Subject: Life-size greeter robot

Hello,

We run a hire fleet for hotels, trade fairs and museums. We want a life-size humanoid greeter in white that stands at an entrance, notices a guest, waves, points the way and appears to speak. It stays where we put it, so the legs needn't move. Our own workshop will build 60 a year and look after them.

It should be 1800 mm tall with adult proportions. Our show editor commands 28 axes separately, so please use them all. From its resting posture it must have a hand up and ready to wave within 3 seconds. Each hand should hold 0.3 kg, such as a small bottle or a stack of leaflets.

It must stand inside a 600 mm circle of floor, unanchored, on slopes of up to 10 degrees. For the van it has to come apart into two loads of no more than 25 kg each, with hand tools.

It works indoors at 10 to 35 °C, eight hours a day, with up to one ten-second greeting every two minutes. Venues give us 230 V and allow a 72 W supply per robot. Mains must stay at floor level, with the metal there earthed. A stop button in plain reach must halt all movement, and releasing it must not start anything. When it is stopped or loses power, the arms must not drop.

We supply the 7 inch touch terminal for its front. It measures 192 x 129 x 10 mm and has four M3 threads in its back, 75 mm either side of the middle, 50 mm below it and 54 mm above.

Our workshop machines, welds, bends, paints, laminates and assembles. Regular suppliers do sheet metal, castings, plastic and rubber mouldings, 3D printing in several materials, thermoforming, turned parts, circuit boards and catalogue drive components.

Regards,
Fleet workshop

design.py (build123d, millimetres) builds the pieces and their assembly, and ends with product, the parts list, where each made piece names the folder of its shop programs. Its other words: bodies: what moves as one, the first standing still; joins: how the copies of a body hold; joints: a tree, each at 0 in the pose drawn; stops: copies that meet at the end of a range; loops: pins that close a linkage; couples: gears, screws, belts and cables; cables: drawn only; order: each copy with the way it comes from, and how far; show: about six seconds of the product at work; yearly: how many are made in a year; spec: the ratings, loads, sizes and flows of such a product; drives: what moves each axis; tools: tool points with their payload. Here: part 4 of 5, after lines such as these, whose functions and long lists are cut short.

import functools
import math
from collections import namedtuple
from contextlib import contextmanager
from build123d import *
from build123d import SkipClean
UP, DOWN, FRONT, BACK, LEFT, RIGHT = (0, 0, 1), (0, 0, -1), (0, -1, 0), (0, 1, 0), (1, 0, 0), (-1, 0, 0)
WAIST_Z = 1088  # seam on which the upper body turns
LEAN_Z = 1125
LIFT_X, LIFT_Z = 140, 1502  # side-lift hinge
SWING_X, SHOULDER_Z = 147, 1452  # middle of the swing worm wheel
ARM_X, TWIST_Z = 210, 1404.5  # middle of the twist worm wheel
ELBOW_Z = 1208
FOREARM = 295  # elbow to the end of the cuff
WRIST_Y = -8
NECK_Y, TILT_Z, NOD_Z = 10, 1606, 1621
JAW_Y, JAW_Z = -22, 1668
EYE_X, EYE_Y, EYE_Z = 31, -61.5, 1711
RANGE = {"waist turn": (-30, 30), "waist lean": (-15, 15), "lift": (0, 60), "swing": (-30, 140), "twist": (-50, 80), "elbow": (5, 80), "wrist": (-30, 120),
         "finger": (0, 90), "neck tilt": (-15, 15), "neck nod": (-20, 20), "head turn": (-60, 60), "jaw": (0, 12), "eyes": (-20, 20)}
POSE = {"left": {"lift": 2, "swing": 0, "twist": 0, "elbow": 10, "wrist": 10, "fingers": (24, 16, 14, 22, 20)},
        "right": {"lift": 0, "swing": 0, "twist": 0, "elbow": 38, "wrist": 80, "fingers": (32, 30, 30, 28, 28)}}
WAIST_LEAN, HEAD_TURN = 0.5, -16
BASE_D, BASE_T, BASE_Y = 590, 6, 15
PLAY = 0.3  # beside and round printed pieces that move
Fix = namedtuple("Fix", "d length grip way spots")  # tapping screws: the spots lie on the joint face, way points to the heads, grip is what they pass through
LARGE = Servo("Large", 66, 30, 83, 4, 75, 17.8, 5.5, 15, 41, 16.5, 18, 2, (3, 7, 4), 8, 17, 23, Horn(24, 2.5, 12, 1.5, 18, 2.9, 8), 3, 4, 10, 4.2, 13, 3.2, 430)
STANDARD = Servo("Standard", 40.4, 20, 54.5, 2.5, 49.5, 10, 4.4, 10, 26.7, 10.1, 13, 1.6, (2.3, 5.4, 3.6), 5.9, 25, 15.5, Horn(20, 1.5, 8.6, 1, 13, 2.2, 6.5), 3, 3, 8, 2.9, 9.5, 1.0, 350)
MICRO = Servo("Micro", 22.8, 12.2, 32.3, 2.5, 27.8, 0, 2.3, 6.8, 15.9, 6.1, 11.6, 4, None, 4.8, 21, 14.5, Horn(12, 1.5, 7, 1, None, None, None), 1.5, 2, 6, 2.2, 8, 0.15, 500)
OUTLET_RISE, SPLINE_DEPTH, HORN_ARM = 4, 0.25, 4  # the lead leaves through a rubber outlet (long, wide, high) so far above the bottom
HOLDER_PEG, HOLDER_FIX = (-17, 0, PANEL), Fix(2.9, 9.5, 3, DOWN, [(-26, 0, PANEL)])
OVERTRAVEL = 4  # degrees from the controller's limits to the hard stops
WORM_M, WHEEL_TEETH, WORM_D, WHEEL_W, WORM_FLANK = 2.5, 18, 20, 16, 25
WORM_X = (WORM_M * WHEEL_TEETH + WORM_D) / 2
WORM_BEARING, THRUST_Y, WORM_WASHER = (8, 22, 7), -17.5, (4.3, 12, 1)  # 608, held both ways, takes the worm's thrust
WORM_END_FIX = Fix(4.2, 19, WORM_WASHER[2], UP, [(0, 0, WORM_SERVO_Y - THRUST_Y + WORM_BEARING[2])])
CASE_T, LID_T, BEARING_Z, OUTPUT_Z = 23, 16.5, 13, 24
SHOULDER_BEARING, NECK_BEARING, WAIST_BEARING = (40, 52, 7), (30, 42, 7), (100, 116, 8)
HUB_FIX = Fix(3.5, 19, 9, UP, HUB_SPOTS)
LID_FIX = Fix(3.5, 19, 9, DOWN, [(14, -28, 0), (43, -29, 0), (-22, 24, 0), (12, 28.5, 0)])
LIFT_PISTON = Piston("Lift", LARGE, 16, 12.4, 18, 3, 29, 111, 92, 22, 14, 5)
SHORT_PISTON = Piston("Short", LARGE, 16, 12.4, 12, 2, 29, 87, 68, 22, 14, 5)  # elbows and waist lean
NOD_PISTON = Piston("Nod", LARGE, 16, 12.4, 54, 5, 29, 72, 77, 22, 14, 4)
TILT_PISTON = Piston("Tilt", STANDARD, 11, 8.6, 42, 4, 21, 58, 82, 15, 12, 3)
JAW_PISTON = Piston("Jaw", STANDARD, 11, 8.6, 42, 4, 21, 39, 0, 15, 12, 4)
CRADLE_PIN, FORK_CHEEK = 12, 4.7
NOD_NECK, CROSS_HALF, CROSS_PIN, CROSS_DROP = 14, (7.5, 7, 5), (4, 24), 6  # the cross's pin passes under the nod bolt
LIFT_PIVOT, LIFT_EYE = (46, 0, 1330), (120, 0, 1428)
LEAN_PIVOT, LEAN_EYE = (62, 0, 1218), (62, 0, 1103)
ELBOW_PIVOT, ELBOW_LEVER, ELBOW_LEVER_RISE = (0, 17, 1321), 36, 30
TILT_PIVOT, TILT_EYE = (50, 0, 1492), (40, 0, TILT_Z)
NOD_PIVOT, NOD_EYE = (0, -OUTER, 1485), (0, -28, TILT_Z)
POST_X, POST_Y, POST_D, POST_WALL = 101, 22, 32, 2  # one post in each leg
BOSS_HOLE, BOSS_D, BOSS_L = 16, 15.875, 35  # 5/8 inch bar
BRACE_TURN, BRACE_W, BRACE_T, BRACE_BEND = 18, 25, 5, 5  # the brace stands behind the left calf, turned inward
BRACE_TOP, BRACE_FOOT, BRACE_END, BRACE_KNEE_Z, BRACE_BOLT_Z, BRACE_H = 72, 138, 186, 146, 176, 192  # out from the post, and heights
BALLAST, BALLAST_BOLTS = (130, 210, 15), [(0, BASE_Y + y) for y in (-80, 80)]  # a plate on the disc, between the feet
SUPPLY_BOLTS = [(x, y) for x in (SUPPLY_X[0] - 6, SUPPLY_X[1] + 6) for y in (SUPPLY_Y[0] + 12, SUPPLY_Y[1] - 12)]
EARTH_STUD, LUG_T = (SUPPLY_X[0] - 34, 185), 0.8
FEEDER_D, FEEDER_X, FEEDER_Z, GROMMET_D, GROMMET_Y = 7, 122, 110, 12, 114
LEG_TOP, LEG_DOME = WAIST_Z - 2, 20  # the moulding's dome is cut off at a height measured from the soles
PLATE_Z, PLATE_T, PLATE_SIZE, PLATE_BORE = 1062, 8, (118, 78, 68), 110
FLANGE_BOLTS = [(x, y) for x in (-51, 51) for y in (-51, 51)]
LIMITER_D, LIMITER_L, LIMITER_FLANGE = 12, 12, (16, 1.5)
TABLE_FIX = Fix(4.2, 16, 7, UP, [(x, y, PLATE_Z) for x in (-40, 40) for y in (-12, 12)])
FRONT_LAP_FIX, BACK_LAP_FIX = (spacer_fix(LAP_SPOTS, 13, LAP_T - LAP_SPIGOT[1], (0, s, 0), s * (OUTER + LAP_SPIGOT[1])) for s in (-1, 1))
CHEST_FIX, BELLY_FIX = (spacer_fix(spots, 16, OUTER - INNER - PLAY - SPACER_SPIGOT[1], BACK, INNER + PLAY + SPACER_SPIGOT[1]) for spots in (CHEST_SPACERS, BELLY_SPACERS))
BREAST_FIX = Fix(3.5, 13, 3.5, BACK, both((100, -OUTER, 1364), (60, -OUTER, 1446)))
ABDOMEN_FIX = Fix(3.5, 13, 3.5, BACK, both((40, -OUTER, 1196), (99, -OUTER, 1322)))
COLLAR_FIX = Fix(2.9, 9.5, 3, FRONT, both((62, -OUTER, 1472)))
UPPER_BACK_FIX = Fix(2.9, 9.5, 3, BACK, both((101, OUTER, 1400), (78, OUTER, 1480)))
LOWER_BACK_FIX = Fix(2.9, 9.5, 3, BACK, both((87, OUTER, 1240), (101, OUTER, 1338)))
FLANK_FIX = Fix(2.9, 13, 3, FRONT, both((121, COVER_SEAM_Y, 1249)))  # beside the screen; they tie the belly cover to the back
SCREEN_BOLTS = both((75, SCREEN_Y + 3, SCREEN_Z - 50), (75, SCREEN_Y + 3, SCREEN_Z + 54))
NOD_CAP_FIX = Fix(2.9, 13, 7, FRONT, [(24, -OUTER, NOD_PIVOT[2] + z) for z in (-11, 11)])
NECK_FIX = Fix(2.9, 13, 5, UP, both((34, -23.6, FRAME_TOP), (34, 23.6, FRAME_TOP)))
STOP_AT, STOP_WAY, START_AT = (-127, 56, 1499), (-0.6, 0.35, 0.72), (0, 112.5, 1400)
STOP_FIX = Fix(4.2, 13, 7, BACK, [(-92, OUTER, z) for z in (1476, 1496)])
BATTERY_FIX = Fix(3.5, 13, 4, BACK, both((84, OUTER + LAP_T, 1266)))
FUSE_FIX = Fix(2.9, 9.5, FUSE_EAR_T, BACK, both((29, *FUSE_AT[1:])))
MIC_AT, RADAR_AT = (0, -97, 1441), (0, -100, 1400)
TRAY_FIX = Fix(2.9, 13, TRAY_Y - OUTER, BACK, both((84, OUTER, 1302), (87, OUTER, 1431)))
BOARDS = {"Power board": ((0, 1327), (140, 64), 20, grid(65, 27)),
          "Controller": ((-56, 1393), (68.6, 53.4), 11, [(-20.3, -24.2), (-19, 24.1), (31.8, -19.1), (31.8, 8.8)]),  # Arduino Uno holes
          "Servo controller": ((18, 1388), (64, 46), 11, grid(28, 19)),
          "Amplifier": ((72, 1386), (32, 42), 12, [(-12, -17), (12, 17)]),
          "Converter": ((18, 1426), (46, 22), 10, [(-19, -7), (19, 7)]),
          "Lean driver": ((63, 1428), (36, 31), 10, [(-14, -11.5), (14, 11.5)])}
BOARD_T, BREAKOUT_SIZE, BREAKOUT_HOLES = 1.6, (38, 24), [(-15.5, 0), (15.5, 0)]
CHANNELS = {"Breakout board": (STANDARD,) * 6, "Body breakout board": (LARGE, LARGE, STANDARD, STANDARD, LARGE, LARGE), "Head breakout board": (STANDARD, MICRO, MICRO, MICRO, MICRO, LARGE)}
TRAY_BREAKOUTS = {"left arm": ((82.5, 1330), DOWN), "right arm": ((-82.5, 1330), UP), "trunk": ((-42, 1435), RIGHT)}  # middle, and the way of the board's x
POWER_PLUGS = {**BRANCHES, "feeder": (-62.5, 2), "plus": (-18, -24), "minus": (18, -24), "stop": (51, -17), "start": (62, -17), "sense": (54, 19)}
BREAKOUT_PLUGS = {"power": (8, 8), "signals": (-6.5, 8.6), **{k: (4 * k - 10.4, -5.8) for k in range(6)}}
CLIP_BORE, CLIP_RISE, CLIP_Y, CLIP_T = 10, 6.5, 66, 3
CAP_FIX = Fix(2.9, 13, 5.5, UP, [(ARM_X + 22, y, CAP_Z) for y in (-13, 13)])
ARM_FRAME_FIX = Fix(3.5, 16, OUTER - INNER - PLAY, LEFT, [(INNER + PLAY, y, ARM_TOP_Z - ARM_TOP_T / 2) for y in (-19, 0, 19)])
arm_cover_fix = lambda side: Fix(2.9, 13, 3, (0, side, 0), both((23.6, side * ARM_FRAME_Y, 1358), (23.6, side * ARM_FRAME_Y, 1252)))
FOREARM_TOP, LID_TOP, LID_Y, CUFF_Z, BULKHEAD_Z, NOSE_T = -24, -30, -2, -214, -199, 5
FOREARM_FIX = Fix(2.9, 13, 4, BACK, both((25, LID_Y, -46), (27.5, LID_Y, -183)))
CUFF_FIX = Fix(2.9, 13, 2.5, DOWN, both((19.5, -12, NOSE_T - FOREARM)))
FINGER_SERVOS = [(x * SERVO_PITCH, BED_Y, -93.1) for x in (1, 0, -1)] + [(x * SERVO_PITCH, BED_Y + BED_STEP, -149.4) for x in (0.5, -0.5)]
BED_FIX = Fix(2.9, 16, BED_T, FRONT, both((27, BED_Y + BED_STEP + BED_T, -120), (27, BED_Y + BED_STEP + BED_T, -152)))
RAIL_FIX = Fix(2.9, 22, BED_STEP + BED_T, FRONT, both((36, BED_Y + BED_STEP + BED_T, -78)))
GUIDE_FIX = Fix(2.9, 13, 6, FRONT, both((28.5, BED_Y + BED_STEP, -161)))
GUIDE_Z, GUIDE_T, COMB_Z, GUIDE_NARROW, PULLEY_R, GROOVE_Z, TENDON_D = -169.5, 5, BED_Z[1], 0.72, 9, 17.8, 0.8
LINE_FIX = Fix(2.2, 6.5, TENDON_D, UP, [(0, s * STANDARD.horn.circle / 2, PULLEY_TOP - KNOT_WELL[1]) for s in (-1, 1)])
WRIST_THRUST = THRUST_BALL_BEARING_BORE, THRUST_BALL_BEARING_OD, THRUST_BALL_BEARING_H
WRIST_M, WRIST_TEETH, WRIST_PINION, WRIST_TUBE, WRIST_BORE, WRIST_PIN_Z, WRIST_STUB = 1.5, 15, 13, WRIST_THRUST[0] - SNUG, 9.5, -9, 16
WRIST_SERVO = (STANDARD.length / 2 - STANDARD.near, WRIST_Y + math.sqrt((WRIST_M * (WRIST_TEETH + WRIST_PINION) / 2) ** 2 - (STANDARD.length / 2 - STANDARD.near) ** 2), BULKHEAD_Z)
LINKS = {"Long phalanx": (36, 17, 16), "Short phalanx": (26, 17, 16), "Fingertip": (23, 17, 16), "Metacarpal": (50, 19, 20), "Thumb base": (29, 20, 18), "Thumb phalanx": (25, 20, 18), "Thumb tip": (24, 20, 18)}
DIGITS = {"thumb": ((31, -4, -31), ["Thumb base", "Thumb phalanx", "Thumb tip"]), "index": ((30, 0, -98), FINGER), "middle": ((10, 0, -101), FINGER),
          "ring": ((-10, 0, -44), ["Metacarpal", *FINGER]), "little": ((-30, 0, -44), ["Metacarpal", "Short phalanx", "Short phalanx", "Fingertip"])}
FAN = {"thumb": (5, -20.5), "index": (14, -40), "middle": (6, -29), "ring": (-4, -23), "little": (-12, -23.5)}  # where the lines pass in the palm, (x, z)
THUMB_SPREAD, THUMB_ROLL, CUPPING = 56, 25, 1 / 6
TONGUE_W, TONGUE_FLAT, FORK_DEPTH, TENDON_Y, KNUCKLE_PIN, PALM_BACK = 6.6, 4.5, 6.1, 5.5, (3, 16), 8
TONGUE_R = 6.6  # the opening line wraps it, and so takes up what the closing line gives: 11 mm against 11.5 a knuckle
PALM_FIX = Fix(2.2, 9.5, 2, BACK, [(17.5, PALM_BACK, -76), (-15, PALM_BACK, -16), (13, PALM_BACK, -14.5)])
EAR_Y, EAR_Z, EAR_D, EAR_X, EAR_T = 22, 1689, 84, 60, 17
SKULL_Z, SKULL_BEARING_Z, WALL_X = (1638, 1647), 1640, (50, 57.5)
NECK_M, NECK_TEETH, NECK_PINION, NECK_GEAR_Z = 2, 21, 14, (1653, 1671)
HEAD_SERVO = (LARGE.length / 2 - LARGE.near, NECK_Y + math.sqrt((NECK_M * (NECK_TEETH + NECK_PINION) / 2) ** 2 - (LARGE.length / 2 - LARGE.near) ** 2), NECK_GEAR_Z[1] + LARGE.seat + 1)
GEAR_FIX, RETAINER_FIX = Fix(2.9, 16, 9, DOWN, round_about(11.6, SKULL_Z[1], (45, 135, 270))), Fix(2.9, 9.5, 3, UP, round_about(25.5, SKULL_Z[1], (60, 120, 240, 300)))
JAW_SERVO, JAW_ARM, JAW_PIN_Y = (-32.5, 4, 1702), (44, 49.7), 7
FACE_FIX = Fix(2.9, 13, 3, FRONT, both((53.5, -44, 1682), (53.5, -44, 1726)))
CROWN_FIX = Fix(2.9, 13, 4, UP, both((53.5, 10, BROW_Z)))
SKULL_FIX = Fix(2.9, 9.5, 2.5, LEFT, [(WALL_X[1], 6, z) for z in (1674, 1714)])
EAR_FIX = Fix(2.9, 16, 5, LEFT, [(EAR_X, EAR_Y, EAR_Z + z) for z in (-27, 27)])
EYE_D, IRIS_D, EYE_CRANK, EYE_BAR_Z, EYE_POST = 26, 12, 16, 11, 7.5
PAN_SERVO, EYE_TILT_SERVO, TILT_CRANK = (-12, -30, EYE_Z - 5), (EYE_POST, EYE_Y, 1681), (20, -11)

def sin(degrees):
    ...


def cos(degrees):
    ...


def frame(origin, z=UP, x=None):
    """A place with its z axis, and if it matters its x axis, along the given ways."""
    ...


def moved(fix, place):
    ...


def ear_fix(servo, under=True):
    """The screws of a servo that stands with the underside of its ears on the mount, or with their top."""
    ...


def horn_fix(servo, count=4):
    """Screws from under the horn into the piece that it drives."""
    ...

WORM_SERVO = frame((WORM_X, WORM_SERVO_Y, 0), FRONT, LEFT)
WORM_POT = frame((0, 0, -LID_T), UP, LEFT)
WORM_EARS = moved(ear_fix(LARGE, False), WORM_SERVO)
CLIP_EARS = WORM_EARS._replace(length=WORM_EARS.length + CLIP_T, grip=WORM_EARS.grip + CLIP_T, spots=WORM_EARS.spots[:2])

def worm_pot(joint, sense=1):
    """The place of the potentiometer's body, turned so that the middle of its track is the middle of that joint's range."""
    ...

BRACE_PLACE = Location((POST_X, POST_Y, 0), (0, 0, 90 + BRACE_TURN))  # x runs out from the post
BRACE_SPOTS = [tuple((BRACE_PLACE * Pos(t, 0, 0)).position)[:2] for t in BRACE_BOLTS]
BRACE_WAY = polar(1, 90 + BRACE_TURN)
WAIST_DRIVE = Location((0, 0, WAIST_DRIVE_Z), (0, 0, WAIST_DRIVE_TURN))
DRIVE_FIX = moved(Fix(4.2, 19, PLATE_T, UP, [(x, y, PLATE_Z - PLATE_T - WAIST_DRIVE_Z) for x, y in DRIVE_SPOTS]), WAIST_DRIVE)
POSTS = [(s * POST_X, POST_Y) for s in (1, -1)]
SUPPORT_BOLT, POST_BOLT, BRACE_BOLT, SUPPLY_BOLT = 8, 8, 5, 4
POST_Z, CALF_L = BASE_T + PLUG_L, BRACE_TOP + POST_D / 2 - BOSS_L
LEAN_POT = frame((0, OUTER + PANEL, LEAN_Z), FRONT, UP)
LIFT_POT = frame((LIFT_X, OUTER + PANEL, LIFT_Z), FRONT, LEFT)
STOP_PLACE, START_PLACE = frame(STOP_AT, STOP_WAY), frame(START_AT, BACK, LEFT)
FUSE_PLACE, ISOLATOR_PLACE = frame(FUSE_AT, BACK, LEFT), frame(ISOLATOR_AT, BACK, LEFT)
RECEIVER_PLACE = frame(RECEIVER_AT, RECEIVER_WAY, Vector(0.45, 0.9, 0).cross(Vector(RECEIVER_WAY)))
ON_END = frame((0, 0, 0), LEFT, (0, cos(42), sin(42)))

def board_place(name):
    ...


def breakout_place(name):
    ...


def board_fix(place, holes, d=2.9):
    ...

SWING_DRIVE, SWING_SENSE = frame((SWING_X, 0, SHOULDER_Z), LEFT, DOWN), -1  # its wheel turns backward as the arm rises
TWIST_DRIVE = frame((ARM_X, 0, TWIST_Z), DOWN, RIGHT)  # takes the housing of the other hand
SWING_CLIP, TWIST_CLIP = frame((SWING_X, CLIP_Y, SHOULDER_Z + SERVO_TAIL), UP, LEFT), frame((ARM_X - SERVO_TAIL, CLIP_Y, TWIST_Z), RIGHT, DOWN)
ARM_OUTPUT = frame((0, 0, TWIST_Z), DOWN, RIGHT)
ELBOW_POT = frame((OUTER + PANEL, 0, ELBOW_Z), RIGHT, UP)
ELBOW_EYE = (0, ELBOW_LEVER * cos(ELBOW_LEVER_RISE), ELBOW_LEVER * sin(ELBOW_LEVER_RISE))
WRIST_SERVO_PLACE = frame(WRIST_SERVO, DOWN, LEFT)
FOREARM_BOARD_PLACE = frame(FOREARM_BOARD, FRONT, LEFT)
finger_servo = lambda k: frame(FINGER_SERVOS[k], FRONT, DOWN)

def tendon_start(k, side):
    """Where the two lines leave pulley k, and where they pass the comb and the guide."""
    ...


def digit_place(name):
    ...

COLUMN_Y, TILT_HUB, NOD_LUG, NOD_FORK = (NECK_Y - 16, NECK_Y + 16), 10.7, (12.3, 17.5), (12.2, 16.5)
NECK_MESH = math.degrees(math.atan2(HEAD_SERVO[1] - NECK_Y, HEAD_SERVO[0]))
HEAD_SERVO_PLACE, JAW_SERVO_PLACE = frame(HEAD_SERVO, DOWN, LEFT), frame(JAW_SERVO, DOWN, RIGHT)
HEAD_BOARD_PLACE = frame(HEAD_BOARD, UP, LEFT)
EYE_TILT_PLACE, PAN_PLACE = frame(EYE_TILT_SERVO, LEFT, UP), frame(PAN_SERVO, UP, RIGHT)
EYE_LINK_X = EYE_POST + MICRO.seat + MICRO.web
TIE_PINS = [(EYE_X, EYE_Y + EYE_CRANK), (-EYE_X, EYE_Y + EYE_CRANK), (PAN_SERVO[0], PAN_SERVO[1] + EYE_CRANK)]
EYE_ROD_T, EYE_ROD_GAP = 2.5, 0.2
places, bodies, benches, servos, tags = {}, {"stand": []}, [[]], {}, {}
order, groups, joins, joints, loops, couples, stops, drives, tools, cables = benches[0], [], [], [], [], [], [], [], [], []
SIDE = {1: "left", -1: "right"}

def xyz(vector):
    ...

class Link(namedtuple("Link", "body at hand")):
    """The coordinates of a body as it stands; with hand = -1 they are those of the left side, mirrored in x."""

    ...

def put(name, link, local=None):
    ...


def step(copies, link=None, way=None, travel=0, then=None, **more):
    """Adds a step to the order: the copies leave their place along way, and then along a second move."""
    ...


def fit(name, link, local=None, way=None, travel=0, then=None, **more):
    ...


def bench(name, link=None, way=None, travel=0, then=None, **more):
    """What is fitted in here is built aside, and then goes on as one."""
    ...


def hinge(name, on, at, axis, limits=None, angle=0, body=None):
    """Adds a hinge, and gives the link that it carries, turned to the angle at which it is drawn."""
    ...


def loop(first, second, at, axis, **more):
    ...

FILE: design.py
def drive(joint, parts, peak, speed):
    """A hobby servo bears half its stall torque for the length of a gesture. A piston's speed is the mean over its stroke."""
    drives.append({"joint": joint, "by": parts, "rated": round(peak / 2, 3), "peak": round(peak, 3), "speed": speed})


def screws(link, *fixes, sunk=2):
    for fix in fixes:
        step([put(f"Screw {fix.d}x{fix.length}", link, frame(Vector(p) + Vector(fix.way) * fix.grip, fix.way)) for p in fix.spots], link, fix.way, fix.length + sunk)


def cap_screws(link, d, length, way, *heads):
    step([put(f"Cap screw M{d}x{length}", link, frame(head, way)) for head in heads], link, way, length + 2)


def bolt(link, d, length, middle, way, half):
    """A hinge bolt with its lock nut, through cheeks that end at half each side of the middle."""
    middle, way = Vector(middle), Vector(way)
    cap_screws(link, d, length, way, middle + way * half)
    fit(f"Lock nut M{d}", link, frame(middle - way * half, -way), -way, length + 20)


def pin(link, holder, d, length, middle, way, then=None):
    copy = fit(f"Spring pin {d}x{length}", link, frame(Vector(middle) - Vector(way) * length / 2, way), way, length + 2, then)
    joins.append([copy, holder, "press"])
    return copy


def bearing(size, outer, inner, local, link, way, travel, then=None):
    name = "Bearing {}x{}x{}".format(*size)
    rings = put(name + " outer ring", outer, local), put(name + " inner ring", inner, local)
    step(list(rings), link, way, travel, then)
    return rings


def pot(name, fixed, moving, local, trunnion, socket_place=None):
    """A potentiometer in its panel. Its shaft is keyed in the trunnion, where a dab of silicone takes up the play and still lets it be pulled."""
    inward, tags[name] = Plane(local).z_dir, fixed.within(local)
    body, shaft = put("Potentiometer body", fixed, local), put("Potentiometer shaft", moving, socket_place or local)
    step([body, shaft], fixed, -inward, 20)
    joins.append([shaft, next(copy for copy in bodies[moving.body] if copy.startswith(trunnion)), "glue"])
    fit("Potentiometer nut", fixed, local, inward, 16)


def servo_on(servo, name, link, local, way=None, travel=0, turn=0, ears=None):
    """Fits a servo; gives its two parts, the link that its output turns."""
    plane, servos[name] = Plane(local), (link.within(local), servo)
    rotor, horn_place = hinge(name + " servo", link, plane.origin, plane.z_dir, body=name + " rotor"), local * Rot(0, 0, turn)
    parts = [put(servo.name + " servo", link, local), put(servo.name + " servo output", rotor, horn_place)]
    step(parts, link, way, travel)
    if ears:
        screws(link, moved(ears, local))
    return parts, rotor, horn_place


def on_horn(name, servo, rotor, horn_place, count=4, floating=False):
    """The piece is screwed to the stock horn, and both go onto the spline; the centre screw is set with thread locker."""
    out = Plane(horn_place).z_dir
    with bench(rotor.body, rotor, out, 20):
        copy = fit(name, rotor, horn_place)
        fit(servo.name + " horn", rotor, horn_place, -out, 10)
        if servo.horn.circle:
            screws(rotor, moved(horn_fix(servo, count), horn_place))
    if not floating:
        cap_screws(rotor, servo.screw, servo.screw_l, out, horn_place.position + out * (servo.seat + servo.web))
    return copy


# ================================================================ Layout of the drives
# Efficiencies in grease, at a friction of 0.2. The worm's is its mesh (0.35) less its plain journal; its thrust runs on balls.
# At stall its wheel's teeth bear 820 N, which is 25 MPa at the root with one tooth carrying.
WORM_SHARE, SCREW_SHARE, STEEP_SCREW_SHARE, GEAR_SHARE, TENDON_SHARE = 0.32, 0.35, 0.55, 0.9, 0.6


def worm_drive(name, housing, driven, lid_name, lid_link, pot_place, speed, clip=False):
    """Housing and driven are links in the drive's own coordinates."""
    case = fit("Worm case " + SIDE[housing.hand], housing)
    outer, _ = bearing(SHOULDER_BEARING, housing, driven, Pos(0, 0, BEARING_Z), housing, DOWN, 30)
    with bench(name + " gears", housing, DOWN, 50):
        parts, rotor, horn_place = servo_on(LARGE, name, housing, WORM_SERVO, turn=180)
        worm = on_horn("Worm", LARGE, rotor, horn_place, floating=True)
        bearing(WORM_BEARING, housing, rotor, frame((WORM_X, THRUST_Y, 0), FRONT, LEFT), housing, FRONT, 15)
        fit("Worm washer", rotor, horn_place * Pos(WORM_END_FIX.spots[0]), FRONT, 5)
        screws(rotor, moved(WORM_END_FIX, horn_place))
        wheel = fit("Worm wheel", driven, Location(), RIGHT, 20)
    with bench(name + " lid", housing, DOWN, 30):
        lid = fit(lid_name, lid_link)
        pot(name, housing, driven, pot_place, wheel, WORM_POT)
    screws(housing, LID_FIX, sunk=50)
    if clip:
        fit("Cable clip", housing, WORM_SERVO, BACK, 50)
    screws(housing, *((CLIP_EARS, WORM_EARS._replace(spots=WORM_EARS.spots[2:])) if clip else (WORM_EARS,)))
    joins.append([outer, case, "glue"])
    turning = next(j for j in joints if j["name"] == name)
    stops.extend({"joint": name, "at": end + s * OVERTRAVEL, "between": [wheel, lid]} for s, end in zip((-1, 1), turning["range"]))
    sense = housing.spin(FRONT).dot(Vector(turning["axis"]).cross(housing.way(LEFT)))
    couples.append({"follows": name + " servo", "drive": name, "ratio": -WHEEL_TEETH * round(sense), "between": [worm, wheel]})
    drive(name, parts, LARGE.torque * WHEEL_TEETH * WORM_SHARE, speed)
    return lid


Stroke = namedtuple("Stroke", "piston parts cradle rod reach")


def piston_foot(name, piston, on, pivot, eye, long_end):
    """Cradle, servo and screw, aimed from the pivot at the eye, a point as it stands; the servo's long end points to long_end."""
    servo, origin = piston.servo, on.point(pivot)
    out, behind = (eye - origin).normalized(), on.way(long_end)
    cradle = hinge(name + " cradle", Link(on.body, frame(origin, out, out * behind.dot(out) - behind), 1), (0, 0, 0), BACK)
    reach = (eye - origin).length - piston.sleeve
    fit(servo.name + " cradle", cradle)
    parts, rotor, horn_place = servo_on(servo, name, cradle, Location(), UP, 60, -360 * reach / piston.lead, ear_fix(servo))
    on_horn(piston.name + " screw", servo, rotor, horn_place)
    return Stroke(piston, parts, cradle, nut_on(name, piston, rotor), reach)


def nut_on(name, piston, rotor):
    joints.append({"name": name + " nut", "type": "screw", "on": rotor.body, "moves": name + " rod", "at": xyz(rotor.at.position), "axis": xyz(rotor.way(UP)), "pitch": piston.lead})
    return rotor._replace(body=name + " rod")


def screw_on(stroke):
    """The words for a step that is screwed onto a piston's screw."""
    piston = stroke.piston
    return dict(link=stroke.rod, way=UP, travel=piston.top - stroke.reach + 2, lead=piston.lead, at=xyz(stroke.rod.at.position))


def piston_rod(stroke, moved_link):
    piston = stroke.piston
    fit(piston.name + " sleeve", local=Pos(0, 0, stroke.reach), **screw_on(stroke))
    for end in (-1, 1):  # the eye bears on its bolt at both ends
        loop(moved_link, stroke.rod, (0, end * piston.sleeve_d / 3, stroke.reach + piston.sleeve), BACK)


def thrust(piston):
    """Stall force of a piston, in newtons."""
    return 2000 * math.pi * piston.servo.torque * (SCREW_SHARE if piston.starts <= 2 else STEEP_SCREW_SHARE) / piston.lead


def piston_torque(piston, pivot, eye, at, axis, limits):
    """Stall torque about a hinge, in N m, at that end of its range where the piston's lever is shorter."""
    at, axis = Vector(at), Vector(axis)
    eyes = [at + (Vector(eye) - at).rotate(Axis((0, 0, 0), axis), angle) for angle in limits]
    return thrust(piston) * min(abs((p - at).cross((p - Vector(pivot)).normalized()).dot(axis)) for p in eyes) / 1000


def fork_half(piston, cheek=FORK_CHEEK):
    return piston.sleeve_d / 2 + PLAY + cheek


def mesh(centre, other, gap, count, other_count):
    """The way of a tooth of the other gear, when the gear at the centre has a gap at that angle."""
    line = math.degrees(math.atan2(other[1] - centre[1], other[0] - centre[0]))
    return line + 180 - (gap - line) * count / other_count


# ================================================================ Layout of stand and waist
def lay_stand():
    stand = Link("stand", Location(), 1)
    waist = hinge("waist turn", stand, (0, 0, WAIST_Z), UP, RANGE["waist turn"], body="waist")
    fit("Base", stand)
    fit("Ballast", stand, None, UP, 30)
    cap_screws(stand, BRACE_BOLT, 20, UP, *[(x, y, BASE_T + BALLAST[2]) for x, y in BALLAST_BOLTS])
    legs = fit("Legs", stand, None, UP, 50)
    joins.append([fit("Grommet", stand, frame((FEEDER_X, GROMMET_Y, FEEDER_Z), BACK), BACK, 20), legs, "press"])
    out = Vector(POST_X, POST_Y, BRACE_BOLT_Z)
    for name, (x, y) in zip(("Post", "Right post"), POSTS):
        with bench(name.lower(), stand, UP, LEG_TOP):
            post = fit(name, stand, Location((x, y, POST_Z), BRACE_PLACE.orientation))
            joins.extend([fit("Post plug", stand, frame((x, y, z), way), -Vector(way), 20), post, "weld"] for z, way in ((BASE_T, UP), (PLATE_Z - PLATE_T, DOWN)))
            if x > 0:
                joins.append([fit("Brace boss", stand, frame(out - BRACE_WAY * POST_D / 2, BRACE_WAY), BRACE_WAY, BOSS_L + 2), post, "weld"])
        fit(f"Countersunk screw M{POST_BOLT}x20", stand, frame((x, y, 0), DOWN), DOWN, 25)
    with bench("waist plate", stand, UP, 100):
        fit("Waist plate", stand)
        with bench("waist drive", stand, DOWN, 50):
            worm_drive("waist turn", stand.within(WAIST_DRIVE), waist.within(WAIST_DRIVE), "Waist lid", stand, worm_pot("waist turn"), 20)
        screws(stand, DRIVE_FIX)
        fit("Waist hub", waist, None, UP, 30)
        screws(waist.within(WAIST_DRIVE), HUB_FIX)
    cap_screws(stand, POST_BOLT, 20, UP, *[(x, y, PLATE_Z) for x, y in POSTS])
    fit("Calf tube", stand, frame(out + BRACE_WAY * (BRACE_TOP - CALF_L), BRACE_WAY), BRACE_WAY, CALF_L)
    fit("Brace", stand, BRACE_PLACE, BRACE_WAY, 80)
    cap_screws(stand, SUPPORT_BOLT, 75, BRACE_WAY, out + BRACE_WAY * (BRACE_TOP + BRACE_T))
    cap_screws(stand, BRACE_BOLT, 10, UP, *[(x, y, BASE_T + BRACE_T) for x, y in BRACE_SPOTS])
    fit("Supply", stand, None, BACK, 120)
    cap_screws(stand, SUPPLY_BOLT, 6, UP, *[(x, y, BASE_T + 2) for x, y in SUPPLY_BOLTS])
    fit("Earth lug", stand, Pos(*EARTH_STUD, BASE_T), UP, 10)
    cap_screws(stand, SUPPLY_BOLT, 6, UP, (*EARTH_STUD, BASE_T + LUG_T))
    with bench("deck", stand, UP, 40):
        deck = fit("Waist deck", stand)
        outer, _ = bearing(WAIST_BEARING, stand, waist, Pos(0, 0, PLATE_Z), stand, DOWN, 20)
    step([put("Limiter", stand, Pos(x, y, PLATE_Z)) for x, y in FLANGE_BOLTS], stand, UP, 30)
    cap_screws(stand, SUPPORT_BOLT, 20, UP, *[(x, y, PLATE_Z + LIMITER_L) for x, y in FLANGE_BOLTS])
    with bench("ring", waist, UP, 40):
        ring_ = fit("Waist ring", waist)
        receiver = fit("Receiver", waist, RECEIVER_PLACE, -Plane(RECEIVER_PLACE).y_dir, 20)
    screws(waist, TABLE_FIX)
    joins.extend([[outer, deck, "glue"], [receiver, ring_, "glue"]])
    return stand, waist


# ================================================================ Layout of an arm
def lay_digit(name, finger, hand, palm, angle, parts):
    """One digit, built aside."""
    _, links = DIGITS[finger]
    link, chain, low, high = hand.within(digit_place(finger)), [], *RANGE["finger"]
    with bench(name, link, DOWN, 30):
        for k, piece in enumerate(links):
            share = CUPPING if piece == "Metacarpal" else 1
            master = k == (links[0] == "Metacarpal")
            parent, joint = link, name if master else f"{name} knuckle {k + 1}"
            link = hinge(joint, parent, (0, 0, 0), RIGHT, (low * share, high * share), angle * share, f"{name} link {k + 1}")
            copy = fit(piece, link, None, DOWN if k else None, 20)
            if k:
                pin(parent, chain[-1][2], *KNUCKLE_PIN, (0, 0, 0), LEFT)
            chain.append((link, joint, copy, share))
            link = link.within(Pos(0, 0, -LINKS[piece][0]))
    couples.extend({"follows": joint, "drive": name, "ratio": round(share, 4), "cable": True} for _, joint, _, share in chain if joint != name)
    # The closing line spans a bent knuckle as a chord; the ratio is the mean
    knuckles, mouth = sum(share for *_, share in chain), LINKS[links[-1]][2] / 2 + 0.5
    travel = FORK_DEPTH + mouth - math.hypot(mouth - TENDON_Y, FORK_DEPTH - TENDON_Y)
    couples.append({"follows": name + " servo", "drive": name, "ratio": -round(knuckles * travel / PULLEY_R / math.radians(high), 2), "cable": True})
    drive(name, parts, STANDARD.torque * TENDON_Y / PULLEY_R * TENDON_SHARE, 120)  # at each knuckle
    if links[0] == "Metacarpal":
        stops.append({"joint": chain[0][1], "at": round((high - angle) * CUPPING, 2), "between": [chain[0][2], palm]})
    return [link for link, *_ in chain]


def servo_order(side):
    """The digits in the order of their servos, so that no lines cross."""
    fingers = list(DIGITS)[::side]
    return fingers[::2] + fingers[1::2]


def lay_forearm(side, forearm):
    """Forearm, wrist and hand. Both forearms are alike; the hands are mirrored."""
    name, pose = SIDE[side] + " ", POSE[SIDE[side]]
    cuff_end = forearm._replace(hand=side).within(Pos(0, WRIST_Y, -FOREARM))
    hand = hinge(name + "wrist", cuff_end, (0, 0, 0), DOWN, RANGE["wrist"], pose["wrist"], name + "hand")
    shell = fit("Forearm", forearm)
    fit("Breakout board", forearm, FOREARM_BOARD_PLACE, FRONT, 60)
    screws(forearm, board_fix(FOREARM_BOARD_PLACE, BREAKOUT_HOLES, 2.2))
    tooth = mesh((0, WRIST_Y), WRIST_SERVO, -side * pose["wrist"], WRIST_TEETH, WRIST_PINION)
    parts, rotor, horn_place = servo_on(STANDARD, name + "wrist", forearm, WRIST_SERVO_PLACE, DOWN, 130, -tooth, ear_fix(STANDARD))
    pinion = on_horn("Wrist pinion", STANDARD, rotor, horn_place)
    gear = fit("Wrist gear", hand, None, DOWN, 30)
    couples.append({"follows": name + "wrist servo", "drive": name + "wrist", "ratio": -side * WRIST_TEETH / WRIST_PINION, "between": [pinion, gear]})
    drive(name + "wrist", parts, STANDARD.torque * WRIST_TEETH / WRIST_PINION * GEAR_SHARE, 150)
    fit("Cuff", forearm, None, DOWN, 110)
    screws(forearm, CUFF_FIX)
    fit("Servo bed", forearm, None, FRONT, 60)
    screws(forearm, BED_FIX, RAIL_FIX)
    pulleys = {}
    for k, finger in enumerate(servo_order(side)):
        parts, rotor, horn_place = servo_on(STANDARD, name + finger, forearm, finger_servo(k), FRONT, 60, 0, ear_fix(STANDARD))
        on_horn("Pulley", STANDARD, rotor, horn_place, 2)
        screws(rotor, moved(LINE_FIX, horn_place))
        pulleys[finger] = k, parts, rotor
    fit("Tendon guide", forearm, None, FRONT, 40)
    screws(forearm, GUIDE_FIX)
    seat = frame((0, 0, WRIST_THRUST[2] - PLAY), DOWN, LEFT)
    thrust = [put("Thrust bearing " + part, link, seat) for part, link in (("housing washer", cuff_end), ("balls", hand), ("shaft washer", hand))]
    step(thrust, hand, DOWN, 30)
    with bench(name + "hand", hand, DOWN, 30):
        palm = fit("Palm " + SIDE[side], hand)
        for finger in ("thumb", "index", "middle", "ring", "little"):
            links = lay_digit(name + finger, finger, hand, palm, dict(zip(DIGITS, pose["fingers"]))[finger], pulleys[finger][1])
            lay_tendons(forearm, hand, finger, links, pulleys[finger][0], pulleys[finger][2])
            if finger in ("thumb", "index", "middle"):
                pin(hand.within(digit_place(finger)), palm, *KNUCKLE_PIN, (0, 0, 0), RIGHT if finger == "middle" else LEFT)
        pin(hand, palm, 3, 36, (Vector(DIGITS["ring"][0]) + Vector(DIGITS["little"][0])) / 2, RIGHT)
        fit("Palm cover " + SIDE[side], hand, None, BACK, 20)
        screws(hand, PALM_FIX)
    joins.append([thrust[-1], palm, "glue"])  # the shaft washer is bedded in epoxy on the palm's end, so it turns with the hand and comes off with it
    for s in (1, -1):  # two short pins leave the bore to the lines
        joins.append([pin(hand, palm, 3, 10, (s * (WRIST_BORE / 2 + 5.2), 0, WRIST_PIN_Z), (s, 0, 0), (s * 10, 0, 0)), gear, "press"])
    fit("Forearm lid", forearm, None, FRONT, 50)
    screws(forearm, FOREARM_FIX)
    tools.append({"on": palm, "at": xyz(hand.point((0, -30, -90))), "payload_kg": 0.3})
    return shell


def lay_shoulder(side, torso):
    """Swing housing and side-lift piston; gives the links of lift and swing."""
    name, pose, torso = SIDE[side] + " ", POSE[SIDE[side]], torso._replace(hand=side)
    block = hinge(name + "lift", torso, (LIFT_X, 0, LIFT_Z), FRONT, RANGE["lift"], pose["lift"], name + "shoulder block")
    shoulder = hinge(name + "swing", block, (SWING_X, 0, SHOULDER_Z), RIGHT, RANGE["swing"], pose["swing"], name + "shoulder")
    with bench(name + "shoulder", torso, BACK, 120):
        lid = worm_drive(name + "swing", block.within(SWING_DRIVE), shoulder.within(SWING_DRIVE), "Swing lid " + SIDE[side], block, worm_pot("swing", SWING_SENSE), 23, clip=True)
        with bench(name + "lift piston", block, (-0.6, 0, -0.8), 30):
            stroke = piston_foot(name + "lift", LIFT_PISTON, torso, LIFT_PIVOT, block.point(LIFT_EYE), LEFT)
            piston_rod(stroke, block)
        bolt(block, LIFT_PISTON.pin, 40, LIFT_EYE, FRONT, fork_half(LIFT_PISTON))
    stops.append({"joint": name + "lift", "at": RANGE["lift"][1] + OVERTRAVEL - pose["lift"], "between": [lid, "Chest frame front-1"]})
    drive(name + "lift", stroke.parts, piston_torque(LIFT_PISTON, LIFT_PIVOT, LIFT_EYE, (LIFT_X, 0, LIFT_Z), FRONT, RANGE["lift"]), 19)
    return block, shoulder


def lay_arm(side, shoulder):
    name, pose = SIDE[side] + " ", POSE[SIDE[side]]
    turning = hinge(name + "twist", shoulder, (ARM_X, 0, TWIST_Z), UP, RANGE["twist"], pose["twist"], name + "upper arm")
    arm = turning.within(Pos(ARM_X, 0, 0))._replace(hand=1)
    bent = hinge(name + "elbow", arm, (0, 0, ELBOW_Z), RIGHT, RANGE["elbow"], pose["elbow"], name + "forearm")
    forearm, outside, inside = bent.within(Pos(0, 0, ELBOW_Z)), arm._replace(hand=side), arm._replace(hand=-side)
    with bench(name + "arm", shoulder, LEFT, 40):
        worm_drive(name + "twist", shoulder.within(TWIST_DRIVE, -1), turning.within(TWIST_DRIVE, -1), "Twist lid " + SIDE[side], shoulder, worm_pot("twist"), 23, clip=True)
        fit("Arm top", arm, None, DOWN, 20)
        screws(arm.within(ARM_OUTPUT), HUB_FIX)
        fit("Arm frame", outside, Location(), LEFT, 20)
        screws(outside, ARM_FRAME_FIX)
        with bench(name + "forearm", inside, LEFT, 100):
            shell = lay_forearm(side, forearm)
            with bench(name + "elbow piston", arm, UP, 40):
                stroke = piston_foot(name + "elbow", SHORT_PISTON, arm, ELBOW_PIVOT, forearm.point(ELBOW_EYE), FRONT)
                piston_rod(stroke, forearm)
            pin(forearm, shell, SHORT_PISTON.pin, 32, ELBOW_EYE, LEFT)
        with bench(name + "inner frame", inside, LEFT, 30):
            fit("Arm frame", inside, Location())
            pot(name + "elbow", inside, bent._replace(hand=-side), ELBOW_POT, shell)
        screws(inside, ARM_FRAME_FIX)
        for way, cover in ((FRONT, "Arm cover front"), (BACK, "Arm cover back")):
            fit(cover, arm, None, way, 70)
            screws(arm, arm_cover_fix(way[1]))
    screws(shoulder.within(SWING_DRIVE), HUB_FIX)
    fit("Shoulder cap", shoulder, Location(), LEFT, 90)
    screws(shoulder, CAP_FIX)
    drive(name + "elbow", stroke.parts, piston_torque(SHORT_PISTON, Vector(ELBOW_PIVOT) - Vector(0, 0, ELBOW_Z), ELBOW_EYE, (0, 0, 0), RIGHT, RANGE["elbow"]), 25)
    return arm, forearm


# ================================================================ Layout of neck and head
def lay_eyes(head, skull):
    eyes = hinge("eye tilt", head, (0, EYE_Y, EYE_Z), LEFT, RANGE["eyes"], body="eye frame")
    with bench("eye frame", head, UP, 50):
        fit("Eye frame", eyes)
        pan, pan_rotor, horn_place = servo_on(MICRO, "eye pan", eyes, PAN_PLACE, DOWN, 30, -90, ear_fix(MICRO, False))
        on_horn("Pan crank", MICRO, pan_rotor, horn_place)
    for s in (1, -1):
        pin(head, skull, 3, 10, (s * (EYE_POST - 0.5), EYE_Y, EYE_Z), (s, 0, 0), (0, 0, 40))
    balls = [hinge(name, eyes, (s * EYE_X, EYE_Y, EYE_Z), UP, RANGE["eyes"] if s > 0 else None, body=SIDE[s] + " eye") for s, name in ((1, "eye pan"), (-1, "right eye pan"))]
    for s, ball in zip((1, -1), balls):
        centre = Pos(s * EYE_X, EYE_Y, EYE_Z)
        copy = fit("Eyeball", ball, centre, FRONT, 40)
        pin(ball, copy, 2, 20, centre.position, UP)
        joins.append([fit("Iris", ball, centre, FRONT, 10), copy, "glue"])
    bar = hinge("tie bar", balls[0], (*TIE_PINS[0], EYE_Z + EYE_BAR_Z), UP)
    fit("Tie bar", bar, None, UP, 20)
    for link, spot in zip((*balls, pan_rotor), TIE_PINS):
        screws(link, Fix(2.2, 8, EYE_ROD_T + 2 * EYE_ROD_GAP, UP, [(*spot, EYE_Z + EYE_BAR_Z)]))
        if link is not balls[0]:
            loop(bar, link, (*spot, EYE_Z + EYE_BAR_Z), UP)
    tilt, rotor, horn_place = servo_on(MICRO, "eye tilt", head, EYE_TILT_PLACE, LEFT, 30, -math.degrees(math.atan2(*TILT_CRANK)), ear_fix(MICRO))
    on_horn("Tilt crank", MICRO, rotor, horn_place)
    ends = [(EYE_LINK_X, EYE_Y + TILT_CRANK[0], z + TILT_CRANK[1]) for z in (EYE_TILT_SERVO[2], EYE_Z)]
    link = hinge("eye link", rotor, ends[0], LEFT)
    fit("Eye link", link, None, LEFT, 4, (0, 0, -24))
    for holder, end in zip((rotor, eyes), ends):
        screws(holder, Fix(2.2, 8, EYE_ROD_T + 2 * EYE_ROD_GAP, LEFT, [end]))
    loop(link, eyes, ends[1], LEFT)
    drive("eye pan", pan, MICRO.torque, 200)
    drive("eye tilt", tilt, MICRO.torque, 200)
    return eyes


def lay_head(neck):
    head = hinge("head turn", neck, (0, NECK_Y, SKULL_BEARING_Z), UP, RANGE["head turn"], HEAD_TURN, "head")
    skull = fit("Skull frame", head)
    outer, inner = bearing(NECK_BEARING, head, neck, Pos(0, NECK_Y, SKULL_BEARING_Z), head, UP, 10, (0, 80, 0))
    fit("Bearing retainer", head, None, BACK, 80)
    screws(head, RETAINER_FIX)
    plate = fit("Neck plate", neck, None, DOWN, 30)
    gear = fit("Neck gear", neck, None, UP, 7, Vector(-sin(HEAD_TURN), cos(HEAD_TURN)) * 80)
    screws(neck, GEAR_FIX)
    joins.extend([[outer, skull, "glue"], [inner, plate, "glue"]])
    with bench("head servo", head, UP, 70):
        tooth = mesh((0, NECK_Y), HEAD_SERVO, NECK_MESH - HEAD_TURN, NECK_TEETH, NECK_PINION)
        parts, rotor, horn_place = servo_on(LARGE, "head turn", head, HEAD_SERVO_PLACE, turn=-tooth)
        pinion = on_horn("Head pinion", LARGE, rotor, horn_place, 2)
    screws(head, moved(ear_fix(LARGE, False), HEAD_SERVO_PLACE))
    couples.append({"follows": "head turn servo", "drive": "head turn", "ratio": -NECK_TEETH / NECK_PINION, "between": [pinion, gear]})
    drive("head turn", parts, LARGE.torque * NECK_TEETH / NECK_PINION * GEAR_SHARE, 90)
    jaw, slot = hinge("jaw", head, (0, JAW_Y, JAW_Z), LEFT, RANGE["jaw"]), (-JAW_ARM[0] + 1.5, JAW_PIN_Y, JAW_Z)
    with bench("jaw servo", head, UP, 70):
        reach = JAW_SERVO[2] - JAW_Z - JAW_PISTON.nut / 2
        parts, rotor, horn_place = servo_on(STANDARD, "jaw", head.within(JAW_SERVO_PLACE), Location(), turn=-360 * reach / JAW_PISTON.lead)
        on_horn("Jaw screw", STANDARD, rotor, horn_place)
        stroke = Stroke(JAW_PISTON, parts, None, nut_on("jaw", JAW_PISTON, rotor), reach)
        fit("Jaw nut", local=Pos(0, 0, reach), **screw_on(stroke))
    screws(head, moved(ear_fix(STANDARD, False), JAW_SERVO_PLACE))
    fit("Jaw", jaw, None, FRONT, 100)
    for s in (1, -1):
        pin(head, skull, 4, 12, (s * (WALL_X[1] - 6), JAW_Y, JAW_Z), (s, 0, 0))
    loop(stroke.rod, jaw, slot, LEFT, type="slot", along=xyz(head.way(BACK)))
    drive("jaw", parts, thrust(JAW_PISTON) * (JAW_PIN_Y - JAW_Y) / 1000, 72)
    fit("Head breakout board", head, HEAD_BOARD_PLACE, UP, 50)
    screws(head, board_fix(HEAD_BOARD_PLACE, BREAKOUT_HOLES, 2.2))
    eyes = lay_eyes(head, skull)
    fit("Face", head, None, FRONT, 70)
    screws(head, FACE_FIX)
    fit("Skull back", head, None, BACK, 130)
    for half in (head, head._replace(hand=-1)):
        screws(half, SKULL_FIX)
        local = frame((EAR_X, EAR_Y, EAR_Z), LEFT, UP)
        with bench(SIDE[half.hand] + " ear", half, LEFT, 20):
            ear = fit("Ear", half, local)
            joins.append([fit("Loudspeaker", half, local * Pos(0, 0, EAR_T - 4), RIGHT, 20), ear, "glue"])
        screws(half, EAR_FIX)
    fit("Skull top", head, None, UP, 30)
    screws(head, CROWN_FIX)
    return head, eyes

def lay_neck(torso, nod, struts):
    cross = hinge("neck tilt", torso, (0, NECK_Y, TILT_Z), BACK, RANGE["neck tilt"], body="tilt frame")
    neck = hinge("neck nod", cross, (0, NECK_Y, NOD_Z), LEFT, RANGE["neck nod"], body="neck plate")
    fit("Neck base", torso, None, UP, 60)
    screws(torso, NECK_FIX)
    for stroke in struts:
        piston_rod(stroke, cross)
    fit("Tilt frame", cross, None, UP, 30)
    bolt(torso, 5, 40, (0, NECK_Y, TILT_Z), FRONT, COLUMN_Y[1] - NECK_Y)
    for s in (1, -1):
        bolt(cross._replace(hand=s), TILT_PISTON.pin, 30, TILT_EYE, BACK, fork_half(TILT_PISTON, 3.2))
    block = nod.rod.within(Pos(0, 0, nod.reach + NOD_PISTON.sleeve))._replace(body="nod cross")
    joints.append({"name": "nod cross", "type": "turn-slide", "on": neck.body, "moves": block.body, "at": xyz(neck.point(NOD_EYE)), "axis": xyz(neck.way(LEFT))})
    with bench("nod rod", **screw_on(nod)):
        fit("Nod sleeve", nod.rod, Pos(0, 0, nod.reach))
        holder = fit("Nod cross", block, None, UP, 15)
        pin(block, holder, *CROSS_PIN, (0, 0, -CROSS_DROP), LEFT)
        for s in (-1, 1):
            loop(nod.rod, block, (s * (CROSS_HALF[0] + 2), 0, -CROSS_DROP), LEFT)
    with bench("head", neck, UP, 40):
        head, eyes = lay_head(neck)
    bolt(neck, 5, 45, (0, NECK_Y, NOD_Z), LEFT, NOD_LUG[1])
    bolt(neck, NOD_PISTON.pin, 40, NOD_EYE, LEFT, NOD_FORK[1])
    drive("neck tilt", struts[0].parts, 2 * piston_torque(TILT_PISTON, TILT_PIVOT, TILT_EYE, (0, 0, TILT_Z), BACK, RANGE["neck tilt"]), 25)  # both servos drive, and one is named
    drive("neck nod", nod.parts, piston_torque(NOD_PISTON, NOD_PIVOT, NOD_EYE, (0, NECK_Y, NOD_Z), LEFT, RANGE["neck nod"]), 25)
    return neck, head, eyes


# ================================================================ Layout of the torso
def lay_torso(waist):
    torso = hinge("waist lean", waist, (0, 0, LEAN_Z), BACK, RANGE["waist lean"], WAIST_LEAN, "torso")
    for s in (1, -1):
        half, floor = torso._replace(hand=s), waist._replace(hand=s)
        with bench(SIDE[s] + " lean piston", waist, UP, 90):
            stroke = piston_foot(SIDE[s] + " lean", SHORT_PISTON, half, LEAN_PIVOT, floor.point(LEAN_EYE), RIGHT)
            piston_rod(stroke, waist)
        bolt(floor, SHORT_PISTON.pin, 40, LEAN_EYE, BACK, fork_half(SHORT_PISTON))
    drive("waist lean", stroke.parts, 2 * piston_torque(SHORT_PISTON, LEAN_PIVOT, LEAN_EYE, (0, 0, LEAN_Z), BACK, RANGE["waist lean"]), 13)  # both motors drive, and one is named
    with bench("chest and shoulders", torso, FRONT, 46, (0, 0, 80)):  # built lying on its front, so that all trunnions stand in their bores until the back frame closes them
        fit("Chest frame front", torso, ON_END)
        fit("Belly frame front", torso, None, FRONT, 60)
        screws(torso, FRONT_LAP_FIX)
        with bench("nod piston", torso, FRONT, 70):
            nod = piston_foot("nod", NOD_PISTON, torso, NOD_PIVOT, torso.point(NOD_EYE), BACK)
        for s in (1, -1):
            half = torso._replace(hand=s)
            fit("Nod cap", half.within(Pos(NOD_CAP_FIX.spots[0][0], *NOD_PIVOT[1:])), None, FRONT, 20)
            screws(half, NOD_CAP_FIX)
        with bench("chest", torso, FRONT, 40):
            chest = fit("Chest cover", torso)
            joins.append([fit("Microphone", torso, frame(MIC_AT, FRONT), BACK, 20), chest, "glue"])
            joins.append([fit("Presence sensor", torso, frame(RADAR_AT, BACK, LEFT), BACK, 20), chest, "glue"])
        screws(torso, BREAST_FIX)
        with bench("abdomen", torso, FRONT, 40):
            fit("Abdomen cover", torso)
            fit("Belly cover", torso, None, DOWN, 20)
            fit("Screen", torso, None, FRONT, 20)
            cap_screws(torso, 3, 8, BACK, *SCREEN_BOLTS)
        screws(torso, ABDOMEN_FIX)
        shoulders, struts = {s: lay_shoulder(s, torso) for s in SIDE}, []
        for s in SIDE:
            half = torso._replace(hand=s)
            with bench(SIDE[s] + " tilt piston", torso, BACK, 70):
                struts.append(piston_foot(SIDE[s] + " tilt", TILT_PISTON, half, TILT_PIVOT, half.point(TILT_EYE), LEFT))
        fit("Chest frame back", torso, ON_END, BACK, 90)
        screws(torso, CHEST_FIX)
        for s in SIDE:
            half = torso._replace(hand=s)
            with bench(SIDE[s] + " lift potentiometer", torso, BACK, 20):
                fit("Pot holder", half, LIFT_POT)
                pot(SIDE[s] + " lift", half, shoulders[s][0], LIFT_POT, "Swing lid")
            screws(half, moved(HOLDER_FIX, LIFT_POT))
    with bench("belly frame back", torso, BACK, 20, (0, 0, 80)):
        fit("Belly frame back", torso)
        pot("lean", torso, waist, LEAN_POT, "Waist ring")
    screws(torso, BACK_LAP_FIX, BELLY_FIX)
    with bench("boards", torso, BACK, 30):
        fit("Board tray", torso)
        for name, (_, _, _, holes) in BOARDS.items():
            board = fit(name, torso, board_place(name), BACK, 20)
            screws(torso, board_fix(board_place(name), holes))
            if name == "Controller":
                joins.append([fit("Shield", torso, board_place(name), BACK, 20), board, "press"])  # its header pins plug into sprung sockets
        for name in TRAY_BREAKOUTS:
            fit("Body breakout board", torso, breakout_place(name), BACK, 20)
            screws(torso, board_fix(breakout_place(name), BREAKOUT_HOLES, 2.2))
    screws(torso, TRAY_FIX)
    with bench("battery", torso, BACK, 30):
        fit("Battery holder", torso)
        fit("Main fuse", torso, FUSE_PLACE, BACK, 20)
        screws(torso, FUSE_FIX)
        fit("Isolator", torso, ISOLATOR_PLACE, FRONT, 50)
        fit("Isolator nut", torso, ISOLATOR_PLACE, BACK, 35)
        fit("Battery", torso, None, FRONT, 60)
    screws(torso, BATTERY_FIX)
    neck = lay_neck(torso, nod, struts)
    with bench("stop", torso, BACK, 30):
        fit("Stop bracket", torso)
        fit("Stop button", torso, STOP_PLACE, STOP_WAY, 30)
        fit("Stop button nut", torso, STOP_PLACE, -Vector(STOP_WAY), 22, (-30, 12, -32))
    screws(torso, STOP_FIX)
    fit("Lower back cover", torso, None, BACK, 110)
    fit("Middle back cover", torso, None, BACK, 110)
    with bench("upper back", torso, BACK, 110):
        fit("Upper back cover", torso)
        fit("Start button", torso, START_PLACE, BACK, 20)
        fit("Start button nut", torso, START_PLACE, FRONT, 20)
    fit("Collar cover", torso, None, FRONT, 110)
    screws(torso, LOWER_BACK_FIX, UPPER_BACK_FIX, COLLAR_FIX, FLANK_FIX)
    return torso, shoulders, neck


# ================================================================ Cables
SLEEVE, RIBBON, LINE = "black rubber", "#4a2a1c plastic", "white plastic"
# Screws and worms are right-handed on both sides, but the potentiometers are mirrored. These four get the black lead, whose outer cores are crossed
CROSSED = ("left lift", "right swing", "left twist", "right elbow")
LOOM_D, THIN_D, LEAD_D, CORE_D = 5, 1.3, 1.2, 0.9  # looms, the 5 V cores, and the cores of the large servos' leads (0.35 mm2) and of the others'
MOTOR_D = 1.8  # the lean motors' cores, 0.75 mm2


def on(link, *points, way=None):
    return [(link.body, link.point(p), link.way(way) if way else None) for p in points]


def smoothed(marks):
    legs = [b[1] - a[1] for a, b in zip(marks, marks[1:])]
    ways = [legs[0], *[p / p.length ** 0.5 + q / q.length ** 0.5 for p, q in zip(legs, legs[1:])], legs[-1]]
    return [(body, p, (way if given is None else given).normalized()) for (body, p, given), way in zip(marks, ways)]


def beside(marks, u, v=0):
    """A lane that keeps its place in a bundle along the marks."""
    marks, lane = smoothed(marks), []
    across = marks[0][2].cross(Vector(LEFT) if abs(marks[0][2].Z) > 0.7 else Vector(UP))
    for body, p, way in marks:
        across = (across - way * across.dot(way)).normalized()
        lane.append((body, p + across * u + way.cross(across) * v, way))
    return lane


def cable(d, finish, *runs, cores=1):
    """A smooth line through the points of the runs; several cores lie side by side."""
    for core in range(cores):
        lane = beside([mark for run in runs for mark in run], d * (core - (cores - 1) / 2))
        cables.append({"d": d, "finish": finish, "through": [[body, xyz(p), xyz(way)] for body, p, way in lane]})


def lead(d, *runs):
    """A flat lead of three cores: plus, minus and signal."""
    cable(d, RIBBON, *runs, cores=3)


def into(name, aside=0):
    """The last two points of a lead, at the outlet in the short end of a servo."""
    link, servo = servos[name]
    return on(link, *[(servo.near + out + (servo.outlet[0] if servo.outlet else 0), aside, OUTLET_RISE - servo.down) for out in (4, 0)])


def from_pot(name):
    return on(tags[name], (-8, 0, -5), (-13, 0, -5))


def feedback(name, *runs):
    """From the tags of a joint's potentiometer to its servo."""
    cable(CORE_D, SLEEVE if name in CROSSED else RIBBON, from_pot(name), *runs, into(name, 2), cores=3)


def plug(torso, board, u, v, rise=12):
    """Out of a plug on one of the tray's bought boards."""
    height = BOARD_T + BOARDS[board][2]
    return on(torso.within(board_place(board)), (u, v, height), (u, v, height + rise))


def power(torso, name, rise=24):
    """Out of a plug on the power board."""
    return on(torso.within(board_place("Power board")), *[(*POWER_PLUGS[name], BOARD_T + h) for h in (0, rise)])


def socket(board, name, rise=12):
    """Out of a plug on a breakout board."""
    return on(board, *[(*BREAKOUT_PLUGS[name], BOARD_T + h) for h in (0, rise)])


def channels_for(servo):
    """Those of a body breakout board that are fused for that size."""
    return [k for k, size in enumerate(CHANNELS["Body breakout board"]) if size is servo]


def lay_tendons(forearm, hand, finger, links, k, rotor):
    """The line that closes a digit and the line that opens it."""
    root, lane = hand.within(digit_place(finger)), (2 - list(DIGITS).index(finger)) * 1.3
    x, y, z = FINGER_SERVOS[k]
    for s in (-1, 1):
        wrist = on(hand, *[(lane, s * 2.6, height) for height in (FOREARM + BULKHEAD_Z + 8, -WRIST_STUB)], way=DOWN)
        fan = on(hand, (FAN[finger][0], s * 3.2, FAN[finger][1]))
        digit = []
        for link, piece in zip(links, DIGITS[finger][1]):
            length, _, thick = LINKS[piece]
            for turn in (40, 0) * (s > 0):  # over the tongue's drum
                digit += on(link, (0, (TONGUE_R + TENDON_D / 2) * cos(turn), (TONGUE_R + TENDON_D / 2) * sin(turn)), way=(0, sin(turn), -cos(turn)))
            digit += on(link, *[(0, s * TENDON_Y, -depth) for depth in (thick / 2, 14 if "tip" in piece else length - FORK_DEPTH - (s > 0))], way=DOWN)
        *comb, guide = map(Vector, tendon_start(k, s)[1:])
        cable(TENDON_D, LINE, on(rotor, (x + s * PULLEY_R, y - GROOVE_Z, z), way=DOWN), on(forearm, *comb, *[guide + Vector(0, 0, h * GUIDE_T / 2) for h in (1, -1)], way=DOWN), wrist, fan,
              on(root, (0, s * TENDON_Y, 14), (0, s * TENDON_Y, FORK_DEPTH + (s > 0)), way=DOWN), digit)


def lay_arm_cables(side, torso, block, shoulder, arm, forearm):
    name, half, inner = SIDE[side] + " ", torso._replace(hand=side), arm._replace(hand=-side)
    bank, signals = torso.within(breakout_place(name + "arm")), lambda k: plug(torso, "Servo controller", -side * (3 + 6 * k), -19)
    channel = lambda k: socket(bank, channels_for(LARGE)[::side][k], 20)
    first, second = (clip.position + Plane(clip).z_dir * CLIP_RISE for clip in (SWING_CLIP, TWIST_CLIP))
    lift_slack = on(half, (64, 88, 1366), (44, 88, 1396), (52, 86, 1430), (80, 76, 1450), (104, 68, 1466)) + on(half, (123, CLIP_Y, first.Z), way=LEFT)
    held = lift_slack + on(block, *[first + Vector(x, 0, 0) for x in (-6, 6)], way=LEFT)
    swing_loop = on(block, (172, 80, 1473), (177, 110, 1466)) + on(shoulder, (180, 138, 1450), (184, 136, 1420), (186, 106, 1422), (186.5, 82, 1434))
    twist_loop = on(shoulder, *[second + Vector(0, 0, z) for z in (10, -10)], way=DOWN) + on(shoulder, (187, 70, 1366), (195, 88, 1344)) + on(arm, (0, 106, 1352))
    lane = lambda u, v: beside(held + swing_loop + twist_loop, u, v)
    notch = lambda x: on(arm, (x, 88, 1373), (x, 62, 1374), (x, 46, 1366))
    down = lambda x: on(arm, (x, 47.5, 1345), (x, 47, 1312), (math.copysign(15.5, x), 26, 1280), (math.copysign(15.5, x), 2, 1252)) + on(forearm, (x * 0.7, -4, 14), (x * 0.7, -5.5, -8), (x * 0.7, -5.5, -24))
    board = forearm.within(FOREARM_BOARD_PLACE)
    cable(LOOM_D, SLEEVE, power(torso, name + "arm"), on(half, (58, 80, 1342), (80, 78, 1330)), socket(bank, "power", 22)[::-1])
    cable(3, SLEEVE, signals(1), on(half, (50, 80, 1356), (80, 74, 1340)), socket(bank, "signals", 18)[::-1])
    cable(LOOM_D, SLEEVE, power(torso, name + "hand"), on(half, (44, 84, 1346)), lane(-2.2, 0), notch(3), down(3), socket(board, "power")[::-1])
    cable(3, SLEEVE, signals(0), on(half, (40, 80, 1350)), lane(2, -1.9), notch(-3), down(-3), socket(board, "signals", 9)[::-1])
    lead(LEAD_D, channel(0), on(half, (56, 72, 1340), (20, 68, 1360), (5, 52, 1362), (5, 39, 1362), (5, 36.5, 1356), (5, 35, 1342), (4, 14, 1328)), into(name + "lift"))
    lead(LEAD_D, channel(1), on(half, (74, 80, 1348)), lane(1.3, 1.2)[:len(held)], on(block, (164, 72, 1470), (165, 82, 1450), (165, 87, 1410), (158, 88, 1396)), into(name + "swing"))
    lead(LEAD_D, channel(2), on(half, (76, 82, 1346)), lane(2.9, 1.1)[:-3], on(shoulder, (196, 76, 1385), (225, 86, 1386), (256, 88, 1386), (265, 88, 1395)), into(name + "twist"))
    lead(LEAD_D, channel(3), on(half, (78, 84, 1344)), lane(1.4, 3), notch(8)[:2], into(name + "elbow"))
    feedback(name + "lift", on(half, (124, 32.5, 1493), (115, 30, 1477), (92, 30, 1456), (60, 29, 1434), (50, 27, 1412), (34, 12, 1384), (8, 6, 1362), (3, 4, 1335)))
    feedback(name + "swing", on(block, (125, 26, 1463), (125, 50, 1450), (127, 84, 1410), (136, 90, 1396)))
    feedback(name + "twist", on(shoulder, (198, 8, 1430), (213, 22, 1437), (216, 44, 1437), (250, 78, 1426), (266, 90, 1414)))
    feedback(name + "elbow", on(inner, (33, 12, 1200), (32, 20, 1230), (32, 20, 1300), (27, 34, 1338), (12, 42, 1354)))
    for k, finger in enumerate(servo_order(side)):
        x, y, z = FINGER_SERVOS[k]
        lane = x * 0.8
        behind = [(lane, 29, -62), (x, 29, -98)] if k < 3 else [(lane, 31, -62), (x, 33.5, -118), (x, 33, -156)]
        lead(CORE_D, socket(board, (4, 2, 0, 3, 1)[k], 6), on(forearm, (x / 2, 8.5, -56), (lane, 20, -58), *behind), into(name + finger))
    lead(CORE_D, socket(board, 5, 6), on(forearm, (14, 8.5, -56), (20, 22, -58), (19, 32, -100), (18, 33, -150), (19, 32, -161), (23, 24, -170)), into(name + "wrist"))


def lay_head_cables(torso, neck, head, eyes):
    column = lambda x, back: on(torso, (x, 68 + back, 1460), (x, 52 + back, 1508), (x, 46 + back, 1545), (x, 40 + back, 1600)) + on(neck, (x, 27 + back, 1628), (x, 15 + back / 2, 1637), (x, 10 + back / 2, 1655), (x, 10 + back / 2, NECK_GEAR_Z[1] - 2))
    board = head.within(HEAD_BOARD_PLACE)
    way_up = column(0, 0) + on(head, (7, 2, 1682), (20, -14, 1688), (32, -20, 1708), (33, -11, 1726))
    cable(LOOM_D, SLEEVE, power(torso, "head"), on(torso, (0, 82, 1376), (0, 80, 1422)), way_up, socket(board, "power", 14)[::-1])
    cable(2.4, SLEEVE, plug(torso, "Servo controller", 12, 19), beside(way_up, -2.2, -3), socket(board, "signals", 14)[::-1])
    for s in SIDE:
        ear = on(head._replace(hand=s), (10, 14, 1679), (26, 20, 1684), (45, 23, 1679), (50, 36, 1684), (58, 36, EAR_Z), (64, 33, EAR_Z), (EAR_X + EAR_T - 7.5, 33, EAR_Z))
        cable(CORE_D, RIBBON, plug(torso, "Amplifier", 3 * s, 18), column(3.5 * s, 2), ear, cores=2)
    header = lambda k: socket(board, k, 10)
    lead(LEAD_D, header(5), on(head, (41, 20, 1728)), into("head turn"))
    lead(CORE_D, header(0), on(head, (4, 2, 1733), (-36, 4, 1734), (-46, 4, 1731)), into("jaw"))
    lead(CORE_D, header(1), on(head, (19, -12, 1712), (15, -15, 1692), (-12, -19, 1684)), on(eyes, (-26, -26, 1690)), into("eye pan"))
    lead(CORE_D, header(2), on(head, (23, -12, 1712), (18, -17, 1686), (-12, -36, 1676), (-16, -58, 1680), (EYE_POST - MICRO.down, EYE_Y, EYE_TILT_SERVO[2])))
